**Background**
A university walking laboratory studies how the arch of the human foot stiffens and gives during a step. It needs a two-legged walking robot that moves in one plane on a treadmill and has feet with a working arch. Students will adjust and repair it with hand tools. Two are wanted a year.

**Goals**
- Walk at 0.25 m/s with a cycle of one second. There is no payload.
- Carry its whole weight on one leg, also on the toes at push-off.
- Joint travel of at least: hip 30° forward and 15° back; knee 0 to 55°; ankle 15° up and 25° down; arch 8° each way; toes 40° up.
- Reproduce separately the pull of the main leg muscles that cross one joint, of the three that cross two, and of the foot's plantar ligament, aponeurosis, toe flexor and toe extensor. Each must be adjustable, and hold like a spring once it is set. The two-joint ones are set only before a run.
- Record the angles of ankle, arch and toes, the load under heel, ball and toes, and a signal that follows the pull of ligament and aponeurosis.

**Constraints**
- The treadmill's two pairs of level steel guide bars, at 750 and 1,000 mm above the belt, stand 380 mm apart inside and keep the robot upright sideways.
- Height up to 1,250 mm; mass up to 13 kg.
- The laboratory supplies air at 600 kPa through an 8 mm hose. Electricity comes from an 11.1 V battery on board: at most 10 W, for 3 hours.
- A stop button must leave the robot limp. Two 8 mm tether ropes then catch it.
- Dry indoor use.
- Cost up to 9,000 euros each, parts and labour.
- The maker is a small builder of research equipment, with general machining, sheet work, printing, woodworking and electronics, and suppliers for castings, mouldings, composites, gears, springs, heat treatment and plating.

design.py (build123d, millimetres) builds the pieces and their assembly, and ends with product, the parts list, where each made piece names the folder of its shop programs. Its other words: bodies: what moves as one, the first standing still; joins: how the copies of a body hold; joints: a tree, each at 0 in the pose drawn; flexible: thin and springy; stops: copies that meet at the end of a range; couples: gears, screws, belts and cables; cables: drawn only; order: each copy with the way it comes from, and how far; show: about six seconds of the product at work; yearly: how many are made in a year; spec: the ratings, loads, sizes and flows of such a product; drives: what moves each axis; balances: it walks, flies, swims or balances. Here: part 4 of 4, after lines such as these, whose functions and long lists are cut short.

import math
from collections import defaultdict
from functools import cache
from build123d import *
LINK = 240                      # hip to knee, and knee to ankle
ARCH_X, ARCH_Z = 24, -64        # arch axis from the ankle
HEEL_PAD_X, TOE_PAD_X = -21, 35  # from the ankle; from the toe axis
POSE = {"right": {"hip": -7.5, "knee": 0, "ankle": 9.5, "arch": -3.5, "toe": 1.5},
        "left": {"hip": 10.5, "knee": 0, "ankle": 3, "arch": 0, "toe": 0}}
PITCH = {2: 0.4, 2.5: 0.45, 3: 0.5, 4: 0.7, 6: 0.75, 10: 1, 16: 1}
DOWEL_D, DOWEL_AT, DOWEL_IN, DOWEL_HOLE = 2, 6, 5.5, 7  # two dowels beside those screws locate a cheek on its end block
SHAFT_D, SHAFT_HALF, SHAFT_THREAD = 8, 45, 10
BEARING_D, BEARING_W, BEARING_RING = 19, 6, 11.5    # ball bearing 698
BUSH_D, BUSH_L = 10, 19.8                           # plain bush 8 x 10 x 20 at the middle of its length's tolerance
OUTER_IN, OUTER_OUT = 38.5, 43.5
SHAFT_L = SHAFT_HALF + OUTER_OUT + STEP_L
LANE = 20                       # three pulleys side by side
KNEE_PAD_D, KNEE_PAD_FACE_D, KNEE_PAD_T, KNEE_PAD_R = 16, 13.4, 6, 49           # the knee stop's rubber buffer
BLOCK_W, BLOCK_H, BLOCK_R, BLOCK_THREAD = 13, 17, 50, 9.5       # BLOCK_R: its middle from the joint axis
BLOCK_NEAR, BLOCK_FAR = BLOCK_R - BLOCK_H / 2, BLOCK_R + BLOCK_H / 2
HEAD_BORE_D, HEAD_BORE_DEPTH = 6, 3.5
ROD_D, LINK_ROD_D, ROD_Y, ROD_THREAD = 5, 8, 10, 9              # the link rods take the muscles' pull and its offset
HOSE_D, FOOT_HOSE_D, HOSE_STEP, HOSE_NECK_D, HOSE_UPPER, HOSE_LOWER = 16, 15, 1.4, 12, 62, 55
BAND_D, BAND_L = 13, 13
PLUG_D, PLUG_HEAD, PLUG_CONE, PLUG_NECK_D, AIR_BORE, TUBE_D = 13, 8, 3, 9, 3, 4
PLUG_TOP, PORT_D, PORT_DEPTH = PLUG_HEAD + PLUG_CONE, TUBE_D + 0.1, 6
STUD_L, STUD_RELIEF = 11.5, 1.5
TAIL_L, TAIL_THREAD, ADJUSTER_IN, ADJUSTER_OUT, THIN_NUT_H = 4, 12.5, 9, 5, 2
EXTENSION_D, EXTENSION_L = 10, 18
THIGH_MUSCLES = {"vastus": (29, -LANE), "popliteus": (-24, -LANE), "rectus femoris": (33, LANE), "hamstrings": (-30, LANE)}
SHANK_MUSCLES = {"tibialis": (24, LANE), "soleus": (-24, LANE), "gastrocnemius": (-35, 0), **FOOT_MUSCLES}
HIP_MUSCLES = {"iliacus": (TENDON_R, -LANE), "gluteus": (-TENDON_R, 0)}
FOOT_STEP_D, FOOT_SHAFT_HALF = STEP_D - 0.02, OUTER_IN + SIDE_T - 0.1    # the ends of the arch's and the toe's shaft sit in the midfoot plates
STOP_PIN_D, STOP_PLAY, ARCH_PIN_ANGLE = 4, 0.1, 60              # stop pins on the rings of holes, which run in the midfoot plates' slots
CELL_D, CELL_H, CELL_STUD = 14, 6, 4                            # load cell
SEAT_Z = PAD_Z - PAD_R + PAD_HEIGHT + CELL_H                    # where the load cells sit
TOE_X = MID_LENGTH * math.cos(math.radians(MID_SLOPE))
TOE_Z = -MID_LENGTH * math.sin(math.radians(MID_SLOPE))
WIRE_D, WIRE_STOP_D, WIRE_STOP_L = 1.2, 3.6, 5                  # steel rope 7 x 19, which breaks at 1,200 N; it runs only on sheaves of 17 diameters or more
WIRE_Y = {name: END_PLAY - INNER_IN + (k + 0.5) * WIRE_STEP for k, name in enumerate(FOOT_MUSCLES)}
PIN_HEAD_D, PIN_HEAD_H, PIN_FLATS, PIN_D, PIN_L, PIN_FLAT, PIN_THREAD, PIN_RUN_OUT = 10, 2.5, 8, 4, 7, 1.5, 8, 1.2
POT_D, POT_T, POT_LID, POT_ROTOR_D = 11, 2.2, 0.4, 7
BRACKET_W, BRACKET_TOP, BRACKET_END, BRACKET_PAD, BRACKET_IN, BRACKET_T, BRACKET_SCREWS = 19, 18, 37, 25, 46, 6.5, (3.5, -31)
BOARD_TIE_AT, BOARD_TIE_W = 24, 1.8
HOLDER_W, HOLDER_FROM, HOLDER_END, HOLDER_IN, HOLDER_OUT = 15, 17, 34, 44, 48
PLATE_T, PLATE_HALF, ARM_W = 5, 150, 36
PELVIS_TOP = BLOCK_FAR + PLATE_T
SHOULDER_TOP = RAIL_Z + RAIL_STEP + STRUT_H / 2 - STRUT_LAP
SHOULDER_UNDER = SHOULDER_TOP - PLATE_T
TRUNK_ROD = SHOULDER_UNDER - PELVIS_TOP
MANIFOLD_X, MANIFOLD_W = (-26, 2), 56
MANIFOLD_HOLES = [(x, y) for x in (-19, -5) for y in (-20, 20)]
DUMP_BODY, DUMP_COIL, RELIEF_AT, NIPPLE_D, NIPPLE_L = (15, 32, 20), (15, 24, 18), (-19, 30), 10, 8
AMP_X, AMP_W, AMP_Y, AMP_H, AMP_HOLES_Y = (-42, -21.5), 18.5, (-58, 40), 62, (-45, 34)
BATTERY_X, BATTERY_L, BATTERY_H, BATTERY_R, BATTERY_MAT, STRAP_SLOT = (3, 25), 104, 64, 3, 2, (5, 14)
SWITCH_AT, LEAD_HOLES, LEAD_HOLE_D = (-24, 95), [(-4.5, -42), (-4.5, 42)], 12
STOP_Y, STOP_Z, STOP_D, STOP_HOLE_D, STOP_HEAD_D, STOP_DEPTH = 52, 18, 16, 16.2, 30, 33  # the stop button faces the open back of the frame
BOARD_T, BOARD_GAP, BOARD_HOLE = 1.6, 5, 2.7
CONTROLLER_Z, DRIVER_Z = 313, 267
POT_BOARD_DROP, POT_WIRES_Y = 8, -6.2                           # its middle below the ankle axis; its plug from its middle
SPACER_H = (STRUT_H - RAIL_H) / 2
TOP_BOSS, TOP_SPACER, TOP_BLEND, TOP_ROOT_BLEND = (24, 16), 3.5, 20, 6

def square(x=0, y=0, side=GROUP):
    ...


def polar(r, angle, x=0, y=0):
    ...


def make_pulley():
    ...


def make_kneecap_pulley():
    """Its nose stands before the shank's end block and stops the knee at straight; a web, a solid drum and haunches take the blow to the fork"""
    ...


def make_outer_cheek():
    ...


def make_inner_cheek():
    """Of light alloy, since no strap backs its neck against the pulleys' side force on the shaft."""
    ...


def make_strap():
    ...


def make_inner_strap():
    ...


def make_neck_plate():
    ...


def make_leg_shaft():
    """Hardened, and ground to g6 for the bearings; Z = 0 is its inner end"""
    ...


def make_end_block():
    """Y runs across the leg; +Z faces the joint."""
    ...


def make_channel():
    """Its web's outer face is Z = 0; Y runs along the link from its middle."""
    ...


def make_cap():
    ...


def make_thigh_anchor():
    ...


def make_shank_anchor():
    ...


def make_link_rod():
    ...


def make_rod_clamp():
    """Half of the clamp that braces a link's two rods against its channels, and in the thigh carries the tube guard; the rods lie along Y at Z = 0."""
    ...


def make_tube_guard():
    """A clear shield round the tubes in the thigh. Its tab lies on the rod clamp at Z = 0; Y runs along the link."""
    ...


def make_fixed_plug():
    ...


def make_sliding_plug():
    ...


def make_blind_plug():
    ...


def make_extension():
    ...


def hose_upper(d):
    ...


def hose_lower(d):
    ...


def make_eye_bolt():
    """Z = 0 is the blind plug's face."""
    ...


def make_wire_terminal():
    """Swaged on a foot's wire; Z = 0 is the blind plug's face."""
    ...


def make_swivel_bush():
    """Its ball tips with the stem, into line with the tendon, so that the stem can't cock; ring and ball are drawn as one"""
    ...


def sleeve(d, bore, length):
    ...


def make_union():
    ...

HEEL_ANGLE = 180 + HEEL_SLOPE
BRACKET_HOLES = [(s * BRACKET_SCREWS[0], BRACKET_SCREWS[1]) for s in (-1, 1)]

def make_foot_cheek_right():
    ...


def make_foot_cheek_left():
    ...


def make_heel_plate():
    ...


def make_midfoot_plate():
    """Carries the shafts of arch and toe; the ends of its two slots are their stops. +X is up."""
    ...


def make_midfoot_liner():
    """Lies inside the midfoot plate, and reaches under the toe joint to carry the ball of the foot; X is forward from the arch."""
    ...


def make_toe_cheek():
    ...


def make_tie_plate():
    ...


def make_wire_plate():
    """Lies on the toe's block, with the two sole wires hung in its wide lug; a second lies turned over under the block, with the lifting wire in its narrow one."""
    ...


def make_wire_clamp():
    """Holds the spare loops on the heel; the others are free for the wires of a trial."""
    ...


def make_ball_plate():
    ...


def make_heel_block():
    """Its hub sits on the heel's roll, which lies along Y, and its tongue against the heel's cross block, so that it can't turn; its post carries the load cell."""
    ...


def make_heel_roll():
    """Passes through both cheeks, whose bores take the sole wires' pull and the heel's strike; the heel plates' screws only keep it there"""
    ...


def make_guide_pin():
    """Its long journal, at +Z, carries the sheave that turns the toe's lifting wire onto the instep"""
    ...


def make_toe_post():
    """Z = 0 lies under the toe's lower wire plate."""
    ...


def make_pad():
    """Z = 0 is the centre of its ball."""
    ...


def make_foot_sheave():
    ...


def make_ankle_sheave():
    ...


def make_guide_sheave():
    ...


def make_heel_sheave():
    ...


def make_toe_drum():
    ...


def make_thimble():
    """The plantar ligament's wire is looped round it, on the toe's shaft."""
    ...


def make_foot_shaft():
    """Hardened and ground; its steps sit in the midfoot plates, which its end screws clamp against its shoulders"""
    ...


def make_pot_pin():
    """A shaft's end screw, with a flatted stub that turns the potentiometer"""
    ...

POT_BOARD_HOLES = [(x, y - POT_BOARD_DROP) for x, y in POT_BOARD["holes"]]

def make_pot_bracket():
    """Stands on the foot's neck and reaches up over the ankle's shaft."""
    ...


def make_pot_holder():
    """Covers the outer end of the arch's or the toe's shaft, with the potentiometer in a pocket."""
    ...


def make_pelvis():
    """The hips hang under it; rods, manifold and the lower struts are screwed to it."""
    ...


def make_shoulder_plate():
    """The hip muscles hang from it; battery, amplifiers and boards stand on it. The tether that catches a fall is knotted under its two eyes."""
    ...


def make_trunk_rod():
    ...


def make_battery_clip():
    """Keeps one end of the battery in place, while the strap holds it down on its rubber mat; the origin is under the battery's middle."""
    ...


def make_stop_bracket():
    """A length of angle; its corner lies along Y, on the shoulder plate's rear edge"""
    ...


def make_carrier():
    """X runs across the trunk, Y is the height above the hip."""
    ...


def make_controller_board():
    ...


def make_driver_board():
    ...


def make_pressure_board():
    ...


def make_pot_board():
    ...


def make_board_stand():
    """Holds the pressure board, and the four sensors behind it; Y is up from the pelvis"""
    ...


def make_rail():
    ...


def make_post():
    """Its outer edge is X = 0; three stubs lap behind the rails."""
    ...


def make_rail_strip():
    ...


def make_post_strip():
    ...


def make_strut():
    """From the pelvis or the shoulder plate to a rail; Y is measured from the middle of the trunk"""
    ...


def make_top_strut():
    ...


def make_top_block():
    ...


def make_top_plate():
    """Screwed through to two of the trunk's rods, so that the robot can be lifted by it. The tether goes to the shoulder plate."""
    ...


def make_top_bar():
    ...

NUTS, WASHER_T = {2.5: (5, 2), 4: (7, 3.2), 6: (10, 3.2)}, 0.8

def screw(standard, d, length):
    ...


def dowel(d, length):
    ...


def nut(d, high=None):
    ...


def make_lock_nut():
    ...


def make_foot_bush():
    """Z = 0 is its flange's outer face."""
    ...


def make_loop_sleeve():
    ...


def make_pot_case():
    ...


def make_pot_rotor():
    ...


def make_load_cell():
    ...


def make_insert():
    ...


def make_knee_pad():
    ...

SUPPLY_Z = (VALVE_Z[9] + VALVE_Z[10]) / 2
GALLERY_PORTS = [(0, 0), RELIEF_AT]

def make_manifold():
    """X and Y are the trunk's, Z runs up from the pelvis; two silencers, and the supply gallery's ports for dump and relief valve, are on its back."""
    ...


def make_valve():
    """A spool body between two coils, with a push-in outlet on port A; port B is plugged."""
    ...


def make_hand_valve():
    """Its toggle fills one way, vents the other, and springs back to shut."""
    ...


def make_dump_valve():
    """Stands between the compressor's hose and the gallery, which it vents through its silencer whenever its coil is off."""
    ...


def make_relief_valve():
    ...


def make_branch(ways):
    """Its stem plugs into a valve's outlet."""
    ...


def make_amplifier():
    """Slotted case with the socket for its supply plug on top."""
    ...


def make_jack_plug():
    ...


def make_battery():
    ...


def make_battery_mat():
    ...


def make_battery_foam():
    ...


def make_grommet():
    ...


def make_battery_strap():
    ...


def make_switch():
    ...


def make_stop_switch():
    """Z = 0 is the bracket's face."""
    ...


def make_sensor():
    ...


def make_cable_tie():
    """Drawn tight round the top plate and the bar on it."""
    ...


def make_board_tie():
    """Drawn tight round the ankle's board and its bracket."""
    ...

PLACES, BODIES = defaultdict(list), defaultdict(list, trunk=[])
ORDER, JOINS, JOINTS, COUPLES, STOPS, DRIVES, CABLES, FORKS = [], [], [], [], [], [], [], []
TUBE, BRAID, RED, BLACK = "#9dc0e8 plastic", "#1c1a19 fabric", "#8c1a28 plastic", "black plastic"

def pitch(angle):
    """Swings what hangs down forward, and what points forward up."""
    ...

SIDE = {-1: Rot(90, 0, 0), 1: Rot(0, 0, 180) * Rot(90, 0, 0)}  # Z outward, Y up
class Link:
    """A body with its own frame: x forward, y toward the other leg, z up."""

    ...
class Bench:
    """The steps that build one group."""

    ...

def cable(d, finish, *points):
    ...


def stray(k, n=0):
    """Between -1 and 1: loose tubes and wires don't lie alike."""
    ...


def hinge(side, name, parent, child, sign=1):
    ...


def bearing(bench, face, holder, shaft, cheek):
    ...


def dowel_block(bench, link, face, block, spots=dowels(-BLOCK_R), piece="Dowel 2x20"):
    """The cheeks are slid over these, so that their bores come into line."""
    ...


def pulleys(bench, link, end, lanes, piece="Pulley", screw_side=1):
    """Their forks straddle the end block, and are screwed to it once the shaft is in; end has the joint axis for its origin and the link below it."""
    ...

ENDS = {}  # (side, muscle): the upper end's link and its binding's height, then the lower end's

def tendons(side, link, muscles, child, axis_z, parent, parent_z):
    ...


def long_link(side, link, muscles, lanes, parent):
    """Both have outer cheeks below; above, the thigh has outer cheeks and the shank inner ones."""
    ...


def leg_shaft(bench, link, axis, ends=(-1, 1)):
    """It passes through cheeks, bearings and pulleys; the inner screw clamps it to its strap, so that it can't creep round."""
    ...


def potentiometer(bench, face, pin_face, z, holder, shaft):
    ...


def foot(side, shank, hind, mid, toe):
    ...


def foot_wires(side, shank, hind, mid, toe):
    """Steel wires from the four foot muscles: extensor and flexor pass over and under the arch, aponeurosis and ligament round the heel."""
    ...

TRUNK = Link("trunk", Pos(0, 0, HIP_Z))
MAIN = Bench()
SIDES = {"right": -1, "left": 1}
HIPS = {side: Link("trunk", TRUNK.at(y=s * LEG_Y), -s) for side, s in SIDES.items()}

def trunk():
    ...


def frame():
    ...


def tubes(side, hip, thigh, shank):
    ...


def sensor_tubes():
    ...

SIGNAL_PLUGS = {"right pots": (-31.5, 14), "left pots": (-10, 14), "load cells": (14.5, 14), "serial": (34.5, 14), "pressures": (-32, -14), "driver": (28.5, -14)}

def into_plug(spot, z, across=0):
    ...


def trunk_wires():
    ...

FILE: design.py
def foot_leads(side, hind, mid, toe):
    """Each sensor's lead as far as the ankle: diameter, finish, whether it rises before the leg, 1 outside it or -1 inside, and its way."""
    s, cell, r, lead_hole = SIDES[side], SEAT_Z - CELL_H / 2, CELL_D / 2, POT_D / 2 + 1
    arch_x, arch_z = polar(lead_hole, HEEL_ANGLE, ARCH_X, ARCH_Z)

    def over_foot(slack):
        if s < 0:
            return [mid(20, -54, -6), hind(17, -54, -44), hind(14, -50, -5)]
        return [hind(39 + slack, -54, -68), hind(31 + 2 * slack, -52, -46), hind(23 + 2 * slack, -50, -18), hind(19, -51, 16)]

    slack = 6 + 6 * s
    heel = [hind(x, -s * y, z) for x, y, z in ((-34, -16, cell + 1), (-22 - slack, -45, -98), (-16 - slack, -48, -54), (-19 - slack / 2, -48, 0))]
    ball = [mid(TOE_X, -r, cell - ARCH_Z, (0, -1, 0)), mid(TOE_X - 8, -36, cell - ARCH_Z - 1), mid(33, -47, -34)]
    tip = [toe(TOE_PAD_X, -r, cell - ARCH_Z - TOE_Z, (0, -1, 0)), toe(28, -42, -22), toe(10, -55, -8), mid(38, -56, -16)]
    toe_pot = [toe(lead_hole, 1 - HOLDER_OUT, 0, (0, -1, 0)), toe(4, -55, 7), mid(36, -53, -11)]
    arch_pot = [hind(arch_x, 1 - HOLDER_OUT, arch_z, (0, -1, 0)), hind(16, -56, -58), hind(13, -54, -42), hind(14, -50, -5)]
    leads = [(2.2, BLACK, False, -s, [hind(HEEL_PAD_X - r, 0, cell, (-1, 0, 0)), *heel]),
             (2.2, BLACK, True, 1, ball + over_foot(1)), (2.2, BLACK, True, 1, tip + over_foot(14)),
             (2.2, RED if s > 0 else "green plastic", True, 1, toe_pot + over_foot(0)), (2.2, "blue plastic", True, 1, arch_pot)]
    for k, finish in enumerate(("#d4452c plastic", "white plastic", BLACK)):
        x, y = 2 * k - 2, -BRACKET_IN - BRACKET_T - BOARD_T - 4
        way = [hind(x, y, POT_WIRES_Y - POT_BOARD_DROP, (0, -1, 0)), hind(x - 4, y - 7, -22), hind(x - 12, y, -30), hind(-14, -53 - k, -18), hind(-14, -50, 10)]
        leads.append((1.2, finish, False, 1, way))
    return leads


def leg_wires(side, hip, thigh, shank, leads):
    """Up the leg, behind knee and hip and through the shoulder plate; the first three are the load cells', the rest the potentiometers', of three cores each."""
    s = SIDES[side]
    before = ((shank, 14, -46, -198), (shank, 10.6, -33, -172), (shank, 0, -29, -150), (shank, -10.4, -33, -128), (shank, -12, -42, -112), (shank, -13.5, -46, -90))
    behind = ((shank, -14, -46, -195), (shank, -13.5, -46, -120))
    onward = ((shank, -15, -46, -45), (thigh, -26, -42, -LINK), (thigh, -15, -42, -196), (thigh, -12, -40, -120), (thigh, -18, -39, -54), (hip, -46, -36, 0), (hip, -35, -24, 46))
    for k, (d, finish, front, hand, way) in enumerate(leads):
        u, v = 1.2 * stray(k, 1), 1.2 * stray(k, 2)
        way += [link(x + u, y * hand + v, z) for link, x, y, z in (before if front else behind) + onward]
        x, y = polar(2.6, 45 * k, LEAD_HOLES[0][0], -s * LEAD_HOLES[0][1])
        way += [hip(-30 + u, 18 + v, 72), TRUNK(-12 + u, s * 42 + v, 110), TRUNK(x, y, SHOULDER_UNDER - 15, (0, 0, 1)), TRUNK(x, y, SHOULDER_TOP + BATTERY_H, (0, 0, 1))]
        if k < 3:
            amp = AMP_X[s > 0]
            way += [TRUNK((x + amp) / 2, s * 30, 350 + 2 * u), TRUNK(amp, s * (18 + 3 * k), SHOULDER_TOP + AMP_H, (0, 0, -1))]
        else:
            way += [TRUNK(18, s * 28, 352 + 3 * u), TRUNK(54, -20 + 3 * v, 346), *into_plug(SIGNAL_PLUGS[f"{side} pots"], CONTROLLER_Z, (-6, 0, 4, 6, 8)[k - 3])]
        cable(d, finish, *way)


# ---------------------------------------------------------------- legs
def leg(side):
    pose, hip = POSE[side], HIPS[side]
    inward = hip.inward
    thigh = Link(f"{side} thigh", hip.frame * pitch(pose["hip"]), inward)
    shank = Link(f"{side} shank", thigh.at(z=-LINK) * pitch(-pose["knee"]), inward)
    hind = Link(f"{side} hindfoot", shank.at(z=-LINK) * pitch(pose["ankle"]), inward)
    mid = Link(f"{side} midfoot", hind.at(ARCH_X, 0, ARCH_Z) * pitch(pose["arch"]), inward)
    toe = Link(f"{side} forefoot", mid.at(TOE_X, 0, TOE_Z) * pitch(pose["toe"]), inward)
    for name, parent, child in (("hip", hip, thigh), ("knee", thigh, shank), ("ankle", shank, hind), ("arch", hind, mid), ("toe", mid, toe)):
        hinge(side, name, parent, child, -1 if name == "knee" else 1)

    fork, end = Bench(f"{side} hip fork"), hip.frame * Rot(0, 180, 0)
    block = fork.put("End block", hip, end * Pos(0, 0, -BLOCK_R))
    for s in (-1, 1):
        dowel_block(fork, hip, end * SIDE[s], block)
        bearing(fork, end * SIDE[s], hip, thigh, *fork.fit("Inner cheek", hip, end * SIDE[s], travel=20))
        fork.fit("Cap screw M2.5x20", hip, end * SIDE[s], square(0, -BLOCK_R), OUTER_OUT)
    MAIN.step(fork.done(), Vector(0, 0, -1))
    MAIN.fit("Cap screw M3x20", hip, end, [(0, -ROD_Y), (0, ROD_Y)], -BLOCK_NEAR - HEAD_BORE_DEPTH, 90)
    pulleys(MAIN, hip, end, [LANE], screw_side=-1)

    MAIN.step(long_link(side, thigh, THIGH_MUSCLES, [-LANE, 0], hip), thigh.way(0, 0, -1), 120)
    leg_shaft(MAIN, thigh, thigh.frame)
    MAIN.step(long_link(side, shank, SHANK_MUSCLES, [-LANE, LANE], thigh), shank.way(0, 0, -1), 120)
    leg_shaft(MAIN, thigh, shank.frame)
    MAIN.step(foot(side, shank, hind, mid, toe), shank.way(0, 0, -1), 90)
    for y in WIRE_Y.values():
        MAIN.put("Ankle sheave", shank, shank.at(0, y, -LINK) * SIDE[-1], shank.way(-1, 0, -0.4), 60)
    leg_shaft(MAIN, shank, shank.at(z=-LINK), [inward])
    face = hind.frame * SIDE[-inward]
    for k in range(2):  # they keep the pin's plain neck out of the shaft's thread
        MAIN.fit("Washer M4", shank, face, z=SHAFT_HALF + k * WASHER_T, travel=10)
    pin_face = shank.at(z=-LINK) * SIDE[-inward] * Rot(0, 0, 90)  # the shaft is clamped with the stub's flat along the shank, and its relieved side toward the foot
    MAIN.fit("Pot pin", shank, pin_face, z=SHAFT_HALF + 2 * WASHER_T, travel=15)
    bracket = MAIN.fit("Pot bracket", hind, face, travel=20)
    MAIN.fit("Cap screw M2.5x20", hind, face, BRACKET_HOLES, BRACKET_IN + BRACKET_T, 30)
    board = MAIN.fit("Pot board", hind, face, [(0, -POT_BOARD_DROP)], BRACKET_IN + BRACKET_T, 15)
    MAIN.fit("Board screw 2.5x8", hind, face, POT_BOARD_HOLES, BRACKET_IN + BRACKET_T + BOARD_T, 15)
    JOINS.append([potentiometer(MAIN, face, pin_face, BRACKET_IN + BRACKET_T + BOARD_T, hind, shank), *board, "solder"])
    JOINS.append([*MAIN.put("Board tie", hind, face * Pos(0, -BOARD_TIE_AT, BRACKET_IN), in_place="tied"), *bracket, "tie"])

    tendons(side, hip, HIP_MUSCLES, thigh, 0, None, 0)
    tendons(side, thigh, THIGH_MUSCLES, shank, -LINK, hip, 0)
    tendons(side, shank, SHANK_MUSCLES, hind, -LINK, thigh, -LINK)
    foot_wires(side, shank, hind, mid, toe)
    tubes(side, hip, thigh, shank)
    leg_wires(side, hip, thigh, shank, foot_leads(side, hind, mid, toe))


trunk()
for each in SIDES:
    leg(each)
frame()
sensor_tubes()
trunk_wires()

AIR_WAY = [HIPS["right"].at(HIP_MUSCLES["iliacus"][0], HIP_MUSCLES["iliacus"][1] + y, ENDS["right", "iliacus"][1] + z).position
           for y, z in ((PLUG_D / 2 - 1, PLUG_HEAD / 2), (0, 1 - BAND_L))]

# A walking cycle, in joint angles from straight: heel strike, loading, roll-over, push-off, swing, reach.
GAIT = [dict(hip=22, knee=3, ankle=2, arch=-3, toe=5), dict(hip=9, knee=12, ankle=3, arch=7, toe=0), dict(hip=-6, knee=3, ankle=12, arch=9, toe=3),
        dict(hip=-16, knee=18, ankle=-10, arch=-8, toe=40), dict(hip=10, knee=58, ankle=8, arch=-4, toe=12), dict(hip=29, knee=30, ankle=10, arch=-3, toe=5)]


def stride(k):
    return {f"{side} {joint}": angle - POSE[side][joint] for side, lag in (("left", 0), ("right", 3)) for joint, angle in GAIT[(k + lag) % 6].items()}


def made(folder, material, finish, threads=None):
    return {"folder": folder, "material": material, "finish": finish, **({"threads": threads} if threads else {})}


def bought(name, finish, material, grams, threads=None):
    return {"bought": name, "finish": finish, "material": material, "grams": grams, **({"threads": threads} if threads else {})}


def thread(d, start, end, male=False):
    return {"male": male, "d": d, "pitch": PITCH[d], "from": start, "to": end}


def end_threads(d, length, depth, start=0):
    return [thread(d, (0, 0, start), (0, 0, start + depth)), thread(d, (0, 0, start + length), (0, 0, start + length - depth))]


ABS, POM, FR4 = "ABS", "acetal (POM)", "FR4"
AL, AL5, AL63, AL7 = "aluminium 6061-T6", "aluminium 5052-H32", "aluminium 6063-T6", "aluminium 7075-T6"
STEEL, MILD, FREE_CUTTING = "alloy steel 42CrMo4", "mild steel S235", "free-cutting steel 11SMnPb30"
INOX, SHEET_INOX = "stainless steel 303", "stainless steel 304"
IVORY, PALE, ALLOY, BRIGHT, DARK = "#e6e1cb plastic", "#eeede2 plastic", "aluminium", "stainless steel", "blackened steel"
IVORY_PAINT = "#e6e1cb paint"
HOSE, FOOT_HOSE = (f"McKibben muscle actuator hose, rubber tube in {d} mm nylon braid, 0.7 MPa, cut to length" for d in (11, 9))
VALVES = "valve bank: manifold with twenty 5/3 closed-centre solenoid valves, 12 V 0.35 W, six hand valves, and a non-return valve from each outlet to its supply gallery"
ADJUSTER_THREAD, NIPPLE_THREAD = [thread(4, (0, 0, -ADJUSTER_OUT), (0, 0, ADJUSTER_IN), True)], [thread(NIPPLE_D, (0, 0, 0), (0, 0, -NIPPLE_L), True)]
POT = "rotary position sensor 10 k with 4 mm D bore"

if __name__ == "__main__":
    assembly = Compound(children=[
        *[at * make_pulley() for at in PLACES["Pulley"]],  # Pulley
        *[at * make_kneecap_pulley() for at in PLACES["Kneecap pulley"]],  # Kneecap pulley
        *[at * make_outer_cheek() for at in PLACES["Outer cheek"]],  # Outer cheek
        *[at * make_inner_cheek() for at in PLACES["Inner cheek"]],  # Inner cheek
        *[at * make_strap() for at in PLACES["Strap"]],  # Strap
        *[at * make_inner_strap() for at in PLACES["Inner strap"]],  # Inner strap
        *[at * make_neck_plate() for at in PLACES["Neck plate"]],  # Neck plate
        *[at * make_leg_shaft() for at in PLACES["Leg shaft"]],  # Leg shaft
        *[at * make_end_block() for at in PLACES["End block"]],  # End block
        *[at * make_channel() for at in PLACES["Channel"]],  # Channel
        *[at * make_cap() for at in PLACES["Cap"]],  # Cap
        *[at * make_thigh_anchor() for at in PLACES["Thigh anchor"]],  # Thigh anchor
        *[at * make_shank_anchor() for at in PLACES["Shank anchor"]],  # Shank anchor
        *[at * make_link_rod() for at in PLACES["Link rod"]],  # Link rod
        *[at * make_rod_clamp() for at in PLACES["Rod clamp"]],  # Rod clamp
        *[at * make_tube_guard() for at in PLACES["Tube guard"]],  # Tube guard
        *[at * make_fixed_plug() for at in PLACES["Fixed plug"]],  # Fixed plug
        *[at * make_sliding_plug() for at in PLACES["Sliding plug"]],  # Sliding plug
        *[at * make_blind_plug() for at in PLACES["Blind plug"]],  # Blind plug
        *[at * make_extension() for at in PLACES["Muscle extension"]],  # Muscle extension
        *[at * make_foot_cheek_right() for at in PLACES["Foot cheek right"]],  # Foot cheek right
        *[at * make_foot_cheek_left() for at in PLACES["Foot cheek left"]],  # Foot cheek left
        *[at * make_heel_plate() for at in PLACES["Heel plate"]],  # Heel plate
        *[at * make_midfoot_plate() for at in PLACES["Midfoot plate"]],  # Midfoot plate
        *[at * make_midfoot_liner() for at in PLACES["Midfoot liner"]],  # Midfoot liner
        *[at * make_toe_cheek() for at in PLACES["Toe cheek"]],  # Toe cheek
        *[at * make_tie_plate() for at in PLACES["Tie plate"]],  # Tie plate
        *[at * make_wire_plate() for at in PLACES["Wire plate"]],  # Wire plate
        *[at * make_wire_clamp() for at in PLACES["Wire clamp"]],  # Wire clamp
        *[at * make_ball_plate() for at in PLACES["Ball plate"]],  # Ball plate
        *[at * make_heel_block() for at in PLACES["Heel block"]],  # Heel block
        *[at * make_heel_roll() for at in PLACES["Heel roll"]],  # Heel roll
        *[at * make_guide_pin() for at in PLACES["Guide pin"]],  # Guide pin
        *[at * make_toe_post() for at in PLACES["Toe post"]],  # Toe post
        *[at * make_pad() for at in PLACES["Pad"]],  # Pad
        *[at * make_foot_sheave() for at in PLACES["Foot sheave"]],  # Foot sheave
        *[at * make_ankle_sheave() for at in PLACES["Ankle sheave"]],  # Ankle sheave
        *[at * make_guide_sheave() for at in PLACES["Guide sheave"]],  # Guide sheave
        *[at * make_heel_sheave() for at in PLACES["Heel sheave"]],  # Heel sheave
        *[at * make_toe_drum() for at in PLACES["Toe drum"]],  # Toe drum
        *[at * make_thimble() for at in PLACES["Thimble"]],  # Thimble
        *[at * make_foot_shaft() for at in PLACES["Foot shaft"]],  # Foot shaft
        *[at * make_pot_pin() for at in PLACES["Pot pin"]],  # Pot pin
        *[at * make_pot_bracket() for at in PLACES["Pot bracket"]],  # Pot bracket
        *[at * make_pot_holder() for at in PLACES["Pot holder"]],  # Pot holder
        *[at * make_pelvis() for at in PLACES["Pelvis"]],  # Pelvis
        *[at * make_shoulder_plate() for at in PLACES["Shoulder plate"]],  # Shoulder plate
        *[at * make_trunk_rod() for at in PLACES["Trunk rod"]],  # Trunk rod
        *[at * make_battery_clip() for at in PLACES["Battery clip"]],  # Battery clip
        *[at * make_stop_bracket() for at in PLACES["Stop bracket"]],  # Stop bracket
        *[at * make_carrier() for at in PLACES["Board carrier"]],  # Board carrier
        *[at * make_board_stand() for at in PLACES["Board stand"]],  # Board stand
        *[at * make_controller_board() for at in PLACES["Controller board"]],  # Controller board
        *[at * make_driver_board() for at in PLACES["Driver board"]],  # Driver board
        *[at * make_pressure_board() for at in PLACES["Pressure board"]],  # Pressure board
        *[at * make_pot_board() for at in PLACES["Pot board"]],  # Pot board
        *[at * make_rail() for at in PLACES["Rail"]],  # Rail
        *[at * make_post() for at in PLACES["Post"]],  # Post
        *[at * make_rail_strip() for at in PLACES["Rail strip"]],  # Rail strip
        *[at * make_post_strip() for at in PLACES["Post strip"]],  # Post strip
        *[at * make_strut() for at in PLACES["Strut"]],  # Strut
        *[at * make_top_strut() for at in PLACES["Top strut"]],  # Top strut
        *[at * make_top_block() for at in PLACES["Top block"]],  # Top block
        *[at * make_top_plate() for at in PLACES["Top plate"]],  # Top plate
        *[at * make_top_bar() for at in PLACES["Top bar"]],  # Top bar
        *[at * screw("ISO4762", 2, 4) for at in PLACES["Cap screw M2x4"]],  # Cap screw M2x4
        *[at * screw("ISO4762", 2.5, 8) for at in PLACES["Cap screw M2.5x8"]],  # Cap screw M2.5x8
        *[at * screw("ISO4762", 2.5, 12) for at in PLACES["Cap screw M2.5x12"]],  # Cap screw M2.5x12
        *[at * screw("ISO4762", 2.5, 16) for at in PLACES["Cap screw M2.5x16"]],  # Cap screw M2.5x16
        *[at * screw("ISO4762", 2.5, 20) for at in PLACES["Cap screw M2.5x20"]],  # Cap screw M2.5x20
        *[at * screw("ISO4762", 2.5, 25) for at in PLACES["Cap screw M2.5x25"]],  # Cap screw M2.5x25
        *[at * screw("ISO4762", 3, 10) for at in PLACES["Cap screw M3x10"]],  # Cap screw M3x10
        *[at * screw("ISO4762", 3, 12) for at in PLACES["Cap screw M3x12"]],  # Cap screw M3x12
        *[at * screw("ISO4762", 3, 20) for at in PLACES["Cap screw M3x20"]],  # Cap screw M3x20
        *[at * screw("ISO4762", 3, 25) for at in PLACES["Cap screw M3x25"]],  # Cap screw M3x25
        *[at * screw("ISO4762", 3, 35) for at in PLACES["Cap screw M3x35"]],  # Cap screw M3x35
        *[at * screw("ISO4762", 2.5, 16) for at in PLACES["Bright screw M2.5x16"]],  # Bright screw M2.5x16
        *[at * screw("ISO7045", 2, 2) for at in PLACES["Locking screw M2x2"]],  # Locking screw M2x2
        *[at * screw("ISO7380", 2.5, 16) for at in PLACES["Button screw M2.5x16"]],  # Button screw M2.5x16
        *[at * screw("ISO7380", 2.5, 20) for at in PLACES["Button screw M2.5x20"]],  # Button screw M2.5x20
        *[at * screw("ISO7380", 4, 8) for at in PLACES["Button screw M4x8"]],  # Button screw M4x8
        *[at * screw("TAPPING", 2.5, 5) for at in PLACES["Forming screw 2.5x5"]],  # Forming screw 2.5x5
        *[at * screw("TAPPING", 2.5, 8) for at in PLACES["Forming screw 2.5x8"]],  # Forming screw 2.5x8
        *[at * screw("TAPPING", 2.5, 10) for at in PLACES["Forming screw 2.5x10"]],  # Forming screw 2.5x10
        *[at * screw("TAPPING", 2.5, 12) for at in PLACES["Forming screw 2.5x12"]],  # Forming screw 2.5x12
        *[at * screw("TAPPING", 2.5, 20) for at in PLACES["Forming screw 2.5x20"]],  # Forming screw 2.5x20
        *[at * screw("TAPPING", 2.5, 30) for at in PLACES["Forming screw 2.5x30"]],  # Forming screw 2.5x30
        *[at * screw("TAPPING", 2.5, 8) for at in PLACES["Board screw 2.5x8"]],  # Board screw 2.5x8
        *[at * screw("TAPPING", 2, 8) for at in PLACES["Stay screw 2x8"]],  # Stay screw 2x8
        *[at * dowel(DOWEL_D, 12) for at in PLACES["Dowel 2x12"]],  # Dowel 2x12
        *[at * dowel(DOWEL_D, 20) for at in PLACES["Dowel 2x20"]],  # Dowel 2x20
        *[at * dowel(STOP_PIN_D, 10) for at in PLACES["Stop pin"]],  # Stop pin
        *[at * nut(2.5) for at in PLACES["Nut M2.5"]],  # Nut M2.5
        *[at * make_lock_nut() for at in PLACES["Lock nut M4"]],  # Lock nut M4
        *[at * nut(4, THIN_NUT_H) for at in PLACES["Thin nut M4"]],  # Thin nut M4
        *[at * make_eye_bolt() for at in PLACES["Eye bolt"]],  # Eye bolt
        *[at * make_wire_terminal() for at in PLACES["Wire terminal"]],  # Wire terminal
        *[at * sleeve(9, 4.3, WASHER_T) for at in PLACES["Washer M4"]],  # Washer M4
        *[at * sleeve(6, 2.7, SPACER_H) for at in PLACES["Spacer 2.5"]],  # Spacer 2.5
        *[at * sleeve(6, 3.2, TOP_SPACER) for at in PLACES["Spacer 3.5"]],  # Spacer 3.5
        *[at * sleeve(5, 2.7, BOARD_GAP) for at in PLACES["Spacer 5"]],  # Spacer 5
        *[at * make_insert() for at in PLACES["Insert M3"]],  # Insert M3
        *[at * make_knee_pad() for at in PLACES["Knee pad"]],  # Knee pad
        *[at * sleeve(BEARING_D, BEARING_RING + 0.4, BEARING_W) for at in PLACES["Bearing 698 outer ring"]],  # Bearing 698 outer ring
        *[at * sleeve(BEARING_RING, SHAFT_D, BEARING_W) for at in PLACES["Bearing 698 inner ring"]],  # Bearing 698 inner ring
        *[at * sleeve(BUSH_D, SHAFT_D + 0.06, BUSH_L) for at in PLACES["Bush"]],  # Bush
        *[at * make_foot_bush() for at in PLACES["Foot bush"]],  # Foot bush
        *[at * make_swivel_bush() for at in PLACES["Swivel bush"]],  # Swivel bush
        *[at * sleeve(WIRE_STOP_D, WIRE_D, WIRE_STOP_L) for at in PLACES["Wire stop"]],  # Wire stop
        *[at * make_loop_sleeve() for at in PLACES["Loop sleeve"]],  # Loop sleeve
        *[at * make_branch(2) for at in PLACES["Branch 2-way"]],  # Branch 2-way
        *[at * hose_upper(HOSE_D) for at in PLACES["Muscle hose upper"]],  # Muscle hose upper
        *[at * hose_lower(HOSE_D) for at in PLACES["Muscle hose lower"]],  # Muscle hose lower
        *[at * hose_upper(FOOT_HOSE_D) for at in PLACES["Foot muscle hose upper"]],  # Foot muscle hose upper
        *[at * hose_lower(FOOT_HOSE_D) for at in PLACES["Foot muscle hose lower"]],  # Foot muscle hose lower
        *[at * sleeve(BAND_D, HOSE_NECK_D, BAND_L) for at in PLACES["Binding"]],  # Binding
        *[at * make_union() for at in PLACES["Union"]],  # Union
        *[at * make_manifold() for at in PLACES["Valve manifold"]],  # Valve manifold
        *[at * make_valve() for at in PLACES["Valve"]],  # Valve
        *[at * make_hand_valve() for at in PLACES["Hand valve"]],  # Hand valve
        *[at * make_dump_valve() for at in PLACES["Dump valve"]],  # Dump valve
        *[at * make_relief_valve() for at in PLACES["Relief valve"]],  # Relief valve
        *[at * make_sensor() for at in PLACES["Pressure sensor"]],  # Pressure sensor
        *[at * make_load_cell() for at in PLACES["Load cell"]],  # Load cell
        *[at * make_pot_case() for at in PLACES["Potentiometer"]],  # Potentiometer
        *[at * make_pot_rotor() for at in PLACES["Potentiometer rotor"]],  # Potentiometer rotor
        *[at * make_amplifier() for at in PLACES["Amplifier"]],  # Amplifier
        *[at * make_jack_plug() for at in PLACES["Jack plug"]],  # Jack plug
        *[at * make_battery() for at in PLACES["Battery"]],  # Battery
        *[at * make_battery_mat() for at in PLACES["Battery mat"]],  # Battery mat
        *[at * make_battery_foam() for at in PLACES["Battery foam"]],  # Battery foam
        *[at * make_grommet() for at in PLACES["Grommet"]],  # Grommet
        *[at * make_battery_strap() for at in PLACES["Battery strap"]],  # Battery strap
        *[at * make_stop_switch() for at in PLACES["Stop switch"]],  # Stop switch
        *[at * sleeve(STOP_D + 4, STOP_D, 3) for at in PLACES["Stop switch nut"]],  # Stop switch nut
        *[at * make_switch() for at in PLACES["Main switch"]],  # Main switch
        *[at * nut(6) for at in PLACES["Switch nut"]],  # Switch nut
        *[at * make_cable_tie() for at in PLACES["Cable tie"]],  # Cable tie
        *[at * make_board_tie() for at in PLACES["Board tie"]],  # Board tie
    ])

product = {
    "name": "Planar biped with air muscles and arched feet",
    "yearly": 2,
    "pieces": {
        "Pulley": made("pulley", ABS, PALE),
        "Kneecap pulley": made("kneecap_pulley", ABS, PALE),
        "Outer cheek": made("outer_cheek", ABS, IVORY),
        "Inner cheek": made("inner_cheek", AL, IVORY_PAINT),
        "Strap": made("strap", AL7, ALLOY),
        "Inner strap": made("inner_strap", AL7, ALLOY),
        "Neck plate": made("neck_plate", AL5, ALLOY),
        "Leg shaft": made("leg_shaft", STEEL, "steel", end_threads(4, SHAFT_L, SHAFT_THREAD)),
        "End block": made("end_block", AL, ALLOY),
        "Channel": made("channel", AL, ALLOY),
        "Cap": made("cap", AL63, ALLOY),
        "Thigh anchor": made("thigh_anchor", STEEL, "zinc steel"),
        "Shank anchor": made("shank_anchor", STEEL, "zinc steel"),
        "Link rod": made("link_rod", INOX, BRIGHT),
        "Rod clamp": made("rod_clamp", ABS, PALE),
        "Tube guard": made("tube_guard", "PET", "clear") | {"flexible": True},
        "Fixed plug": made("fixed_plug", FREE_CUTTING, DARK, [thread(4, (0, 0, PLUG_TOP + STUD_RELIEF), (0, 0, PLUG_TOP + STUD_L), True)]),
        "Sliding plug": made("sliding_plug", FREE_CUTTING, DARK),
        "Blind plug": made("blind_plug", FREE_CUTTING, DARK, [thread(4, (0, 0, -TAIL_L), (0, 0, TAIL_THREAD - TAIL_L))]),
        "Muscle extension": made("extension", FREE_CUTTING, DARK, [thread(4, (0, 0, 0), (0, 0, STUD_L + 1.5)), thread(4, (0, 0, EXTENSION_L + STUD_RELIEF), (0, 0, EXTENSION_L + STUD_L), True)]),
        "Foot cheek right": made("foot_cheek_right", AL, IVORY_PAINT),
        "Foot cheek left": made("foot_cheek_left", AL, IVORY_PAINT),
        "Heel plate": made("heel_plate", AL5, ALLOY),
        "Midfoot plate": made("midfoot_plate", AL7, ALLOY),
        "Midfoot liner": made("midfoot_liner", ABS, IVORY),
        "Toe cheek": made("toe_cheek", AL, IVORY_PAINT),
        "Tie plate": made("tie_plate", AL5, ALLOY),
        "Wire plate": made("wire_plate", AL7, ALLOY),
        "Wire clamp": made("wire_clamp", SHEET_INOX, BRIGHT),
        "Ball plate": made("ball_plate", AL, ALLOY),
        "Heel block": made("heel_block", ABS, IVORY),
        "Heel roll": made("heel_roll", INOX, BRIGHT),
        "Guide pin": made("guide_pin", STEEL, DARK),
        "Toe post": made("toe_post", ABS, IVORY),
        "Pad": made("pad", ABS, IVORY),
        "Foot sheave": made("foot_sheave", POM, IVORY),
        "Ankle sheave": made("ankle_sheave", POM, IVORY),
        "Guide sheave": made("guide_sheave", POM, IVORY),
        "Heel sheave": made("heel_sheave", POM, IVORY),
        "Toe drum": made("toe_drum", POM, IVORY),
        "Thimble": made("thimble", POM, IVORY),
        "Foot shaft": made("foot_shaft", STEEL, "steel", end_threads(4, 2 * FOOT_SHAFT_HALF, SHAFT_THREAD, -FOOT_SHAFT_HALF)),
        "Pot pin": made("pot_pin", STEEL, DARK, [thread(4, (0, 0, -PIN_RUN_OUT), (0, 0, -PIN_THREAD), True)]),
        "Pot bracket": made("pot_bracket", ABS, BLACK),
        "Pot holder": made("pot_holder", ABS, PALE),
        "Pelvis": made("pelvis", AL, ALLOY),
        "Shoulder plate": made("shoulder_plate", AL, IVORY_PAINT),
        "Trunk rod": made("trunk_rod", INOX, BRIGHT),
        "Battery clip": made("battery_clip", ABS, IVORY),
        "Stop bracket": made("stop_bracket", AL63, ALLOY),
        "Board carrier": made("carrier", ABS, IVORY),
        "Board stand": made("board_stand", ABS, IVORY),
        "Controller board": made("controller_board", FR4, "green plastic"),
        "Driver board": made("driver_board", FR4, "green plastic"),
        "Pressure board": made("pressure_board", FR4, "#a8701c plastic"),
        "Pot board": made("pot_board", FR4, "green plastic"),
        "Rail": made("rail", ABS, IVORY),
        "Post": made("post", ABS, IVORY),
        "Rail strip": made("rail_strip", SHEET_INOX, BRIGHT),
        "Post strip": made("post_strip", SHEET_INOX, BRIGHT),
        "Strut": made("strut", ABS, IVORY),
        "Top strut": made("top_strut", ABS, IVORY),
        "Top block": made("top_block", ABS, IVORY),
        "Top plate": made("top_plate", AL7, ALLOY),
        "Top bar": made("top_bar", MILD, DARK),
        "Cap screw M2x4": {"bought": "ISO4762 M2x4"},
        "Cap screw M2.5x8": {"bought": "ISO4762 M2.5x8"},
        "Cap screw M2.5x12": {"bought": "ISO4762 M2.5x12"},
        "Cap screw M2.5x16": {"bought": "ISO4762 M2.5x16"},
        "Cap screw M2.5x20": {"bought": "ISO4762 M2.5x20"},
        "Cap screw M2.5x25": {"bought": "ISO4762 M2.5x25"},
        "Cap screw M3x10": {"bought": "ISO4762 M3x10"},
        "Cap screw M3x12": {"bought": "ISO4762 M3x12"},
        "Cap screw M3x20": {"bought": "ISO4762 M3x20"},
        "Cap screw M3x25": {"bought": "ISO4762 M3x25"},
        "Cap screw M3x35": {"bought": "ISO4762 M3x35"},
        "Bright screw M2.5x16": {"bought": "ISO4762 M2.5x16", "finish": BRIGHT},
        "Locking screw M2x2": {"bought": "ISO7045 M2x2", "finish": BRIGHT},
        "Button screw M2.5x16": {"bought": "ISO7380 M2.5x16", "finish": BRIGHT},
        "Button screw M2.5x20": {"bought": "ISO7380 M2.5x20", "finish": BRIGHT},
        "Button screw M4x8": {"bought": "ISO7380 M4x8", "finish": BRIGHT},
        "Forming screw 2.5x5": {"bought": "TAPPING 2.5x5", "finish": DARK},
        "Forming screw 2.5x8": {"bought": "TAPPING 2.5x8", "finish": DARK},
        "Forming screw 2.5x10": {"bought": "TAPPING 2.5x10", "finish": DARK},
        "Forming screw 2.5x12": {"bought": "TAPPING 2.5x12", "finish": DARK},
        "Forming screw 2.5x20": {"bought": "TAPPING 2.5x20", "finish": DARK},
        "Forming screw 2.5x30": {"bought": "TAPPING 2.5x30", "finish": DARK},
        "Board screw 2.5x8": {"bought": "TAPPING 2.5x8", "finish": BRIGHT},
        "Stay screw 2x8": {"bought": "TAPPING 2x8", "finish": BRIGHT},
        "Dowel 2x12": {"bought": "ISO2338 2x12"},
        "Dowel 2x20": {"bought": "ISO2338 2x20"},
        "Stop pin": {"bought": "ISO2338 4x10", "finish": BRIGHT},
        "Nut M2.5": {"bought": "ISO4032 M2.5", "finish": BRIGHT},
        "Lock nut M4": {"bought": "ISO10511 M4"},
        "Thin nut M4": {"bought": "ISO4035 M4", "finish": DARK},
        "Eye bolt": bought("eye bolt DIN 444 B M4x20, class 8.8", DARK, "steel", 3, ADJUSTER_THREAD),
        "Wire terminal": bought("swage stud terminal M4 for 1.2 mm wire rope", BRIGHT, "stainless steel 304", 2, ADJUSTER_THREAD),
        "Washer M4": {"bought": "ISO7089 M4"},
        "Spacer 2.5": bought("nylon spacer 6 x 2.7 x 2.5", BLACK, "PA6", 0.1),
        "Spacer 3.5": bought("nylon spacer 6 x 3.2 x 3.5", BLACK, "PA6", 0.1),
        "Spacer 5": bought("nylon spacer 5 x 2.7 x 5", BLACK, "PA6", 0.1),
        "Insert M3": {"bought": "INSERT M3x4"},
        "Knee pad": {"bought": f"FOOT {KNEE_PAD_D}x{KNEE_PAD_T}"},
        "Bearing 698 outer ring": {"bought": "BEARING 698"},
        "Bearing 698 inner ring": {"bought": "BEARING 698"},
        "Bush": bought("dry-running polymer plain bush 8 x 10 x 20", "#6d6f70 plastic", "PTFE", 0.8),
        "Foot bush": bought("PTFE-lined steel flanged plain bush 8 x 10 x 7.5", "steel", "steel", 2),
        "Swivel bush": bought("self-aligning polymer spherical plain bush 8 x 16 x 8", BLACK, "acetal (POM)", 1),
        "Wire stop": bought("crimp stop sleeve for 1.2 mm wire rope", "copper", "copper", 0.4),
        "Loop sleeve": bought("oval crimp sleeve for 1.2 mm wire rope", "copper", "copper", 0.9),
        "Branch 2-way": bought("plug-in Y branch for 4 mm tube", BLACK, "PBT-GF30", 2),
        "Muscle hose upper": bought(HOSE, BRAID, "rubber", 10),
        "Muscle hose lower": bought(HOSE, BRAID, "rubber", 8),
        "Foot muscle hose upper": bought(FOOT_HOSE, BRAID, "rubber", 8),
        "Foot muscle hose lower": bought(FOOT_HOSE, BRAID, "rubber", 6),
        "Binding": bought("binding wire under white tape", "white plastic", "PVC", 2),
        "Union": bought("push-in union for 4 mm tube", BLACK, "PBT-GF30", 3),
        "Valve manifold": bought(VALVES, "aluminium", "aluminium", 720,
                                 [thread(3, (x, y, z), (x, y, z + way * 9)) for x, y in MANIFOLD_HOLES for z, way in ((0, 1), (TRUNK_ROD, -1))]
                                 + [thread(NIPPLE_D, *[(MANIFOLD_X[0] + x, -y, SUPPLY_Z - PELVIS_TOP + z) for x in (0, NIPPLE_L + 1)]) for y, z in GALLERY_PORTS]),
        "Valve": bought(VALVES, "#55648c plastic", "aluminium", 80),
        "Hand valve": bought(VALVES, BLACK, "aluminium", 15),
        "Dump valve": bought("3/2 solenoid valve, normally closed, 12 V 1 W, with silencer and 8 mm push-in inlet", BLACK, "aluminium", 60, NIPPLE_THREAD),
        "Relief valve": bought("pressure relief valve 0.65 MPa", "brass", "brass C360", 25, NIPPLE_THREAD),
        "Pressure sensor": bought("pressure sensor 0 to 1 MPa, 5 V, with 4 mm push-in port", BLACK, "PBT-GF30", 5),

        "Load cell": bought("miniature load cell 500 N with M3 studs", BRIGHT, "stainless steel 304", 7,
                        [thread(3, (0, 0, 0), (0, 0, CELL_STUD), True), thread(3, (0, 0, -CELL_H), (0, 0, -CELL_H - CELL_STUD), True)]),
        "Potentiometer": bought(POT, BLACK, "PA6", 0.3),
        "Potentiometer rotor": bought(POT, BLACK, "PA6", 0.1),
        "Amplifier": bought("load cell amplifier, three channels, 12 V 0.6 W", "#cfc7a0 paint", "steel", 160, [thread(3, (0, y, 0), (0, y, 7)) for y in AMP_HOLES_Y]),
        "Jack plug": bought("DC plug 5 mm", BLACK, "PVC", 5),
        "Battery": bought("lithium-polymer battery 11.1 V 3300 mAh with protection board and thermistor", BLACK, "PVC", 290),
        "Battery mat": bought("self-adhesive rubber tape 20 x 2, cut to length", "black rubber", "rubber", 4),
        "Battery foam": bought("self-adhesive foam tape 6 x 1.5, cut to length", "black rubber", "foam", 0.1),
        "Grommet": bought("rubber grommet for a 12 mm hole", "black rubber", "rubber", 0.5),
        "Battery strap": bought("hook-and-loop strap 11 mm", BRAID, "fabric", 3),
        "Stop switch": bought("emergency stop button, latching, 30 mm mushroom, one break contact 3 A 30 V", "#c8101a plastic", "PA6", 20,
                              [thread(STOP_D, (0, 0, -10), (0, 0, 0), True)]),
        "Stop switch nut": bought("ring nut M16 x 1", BLACK, "PA6", 1, [thread(STOP_D, (0, 0, 0), (0, 0, 3))]),
        "Main switch": bought("toggle switch 6 A 28 V", BRIGHT, "steel", 6, [thread(6, (0, 0, -PLATE_T), (0, 0, 4), True)]),
        "Switch nut": {"bought": "ISO4035 M6x0.75", "finish": BRIGHT},
        "Cable tie": bought("cable tie 2.5 mm", "white plastic", "PA6", 0.3),
        "Board tie": bought("cable tie 1.8 mm", "white plastic", "PA6", 0.1),
    },
    "bodies": BODIES,
    "joins": JOINS,
    "joints": JOINTS,
    "couples": COUPLES,
    "stops": STOPS,
    "drives": DRIVES,
    # 11.1 V, 0.7 A at most: battery to driver J6, its 3 A fuse and the main switch (J10); on to the two amplifiers (J8, 0.1 A) and,
    # through the stop button (J7), to the valve coils and the dump valve (J11, 0.08 A). J6, J10, J7 and J11 are of four series, so that their leads can't be swapped.
    # 5 V, 0.06 A: the driver's regulator, to its shift registers and, with data, clock, latch, enable and the stop's state, from J9 to controller J5.
    # 40 valve coils, 27 mA each, of which the controller allows 16 at once: driver J1 to J5, a contact for each of the 80 wires.
    # The stop button, or a loss of power, drops the dump valve, which shuts the supply off and empties all muscles; the tether then takes the robot.
    # The controller sees the stop and clears the shift registers, so that nothing moves when the button is released, until the PC starts the gait anew.
    # 6 potentiometers: three-core leads up the legs to controller J1 and J2, a contact for each core. 6 load cells: up the legs to the amplifiers, and on to controller J3.
    # 4 pressure sensors: pressure board, and on to controller J4.
    # The serial line to the PC (controller J6) and the compressor's hose (600 kPa, into the dump valve) are plugged in for a trial
    "cables": CABLES,
    "order": ORDER,
    "balances": True,  # it walks between guide bars, which hold it upright sideways
    "show": [{"move": stride(k), "seconds": 0.5} for k in range(12)] + [{"move": dict.fromkeys(stride(0), 0), "seconds": 0.5}],
    "spec": {"grams": 11000, "size": [None, None, 1110], "volts": 11.1, "watts": 10,
             "flows": [{"of": "air", "bar": 6, "in": AIR_WAY[0], "out": AIR_WAY[1], "bore": 2.5}]},
}
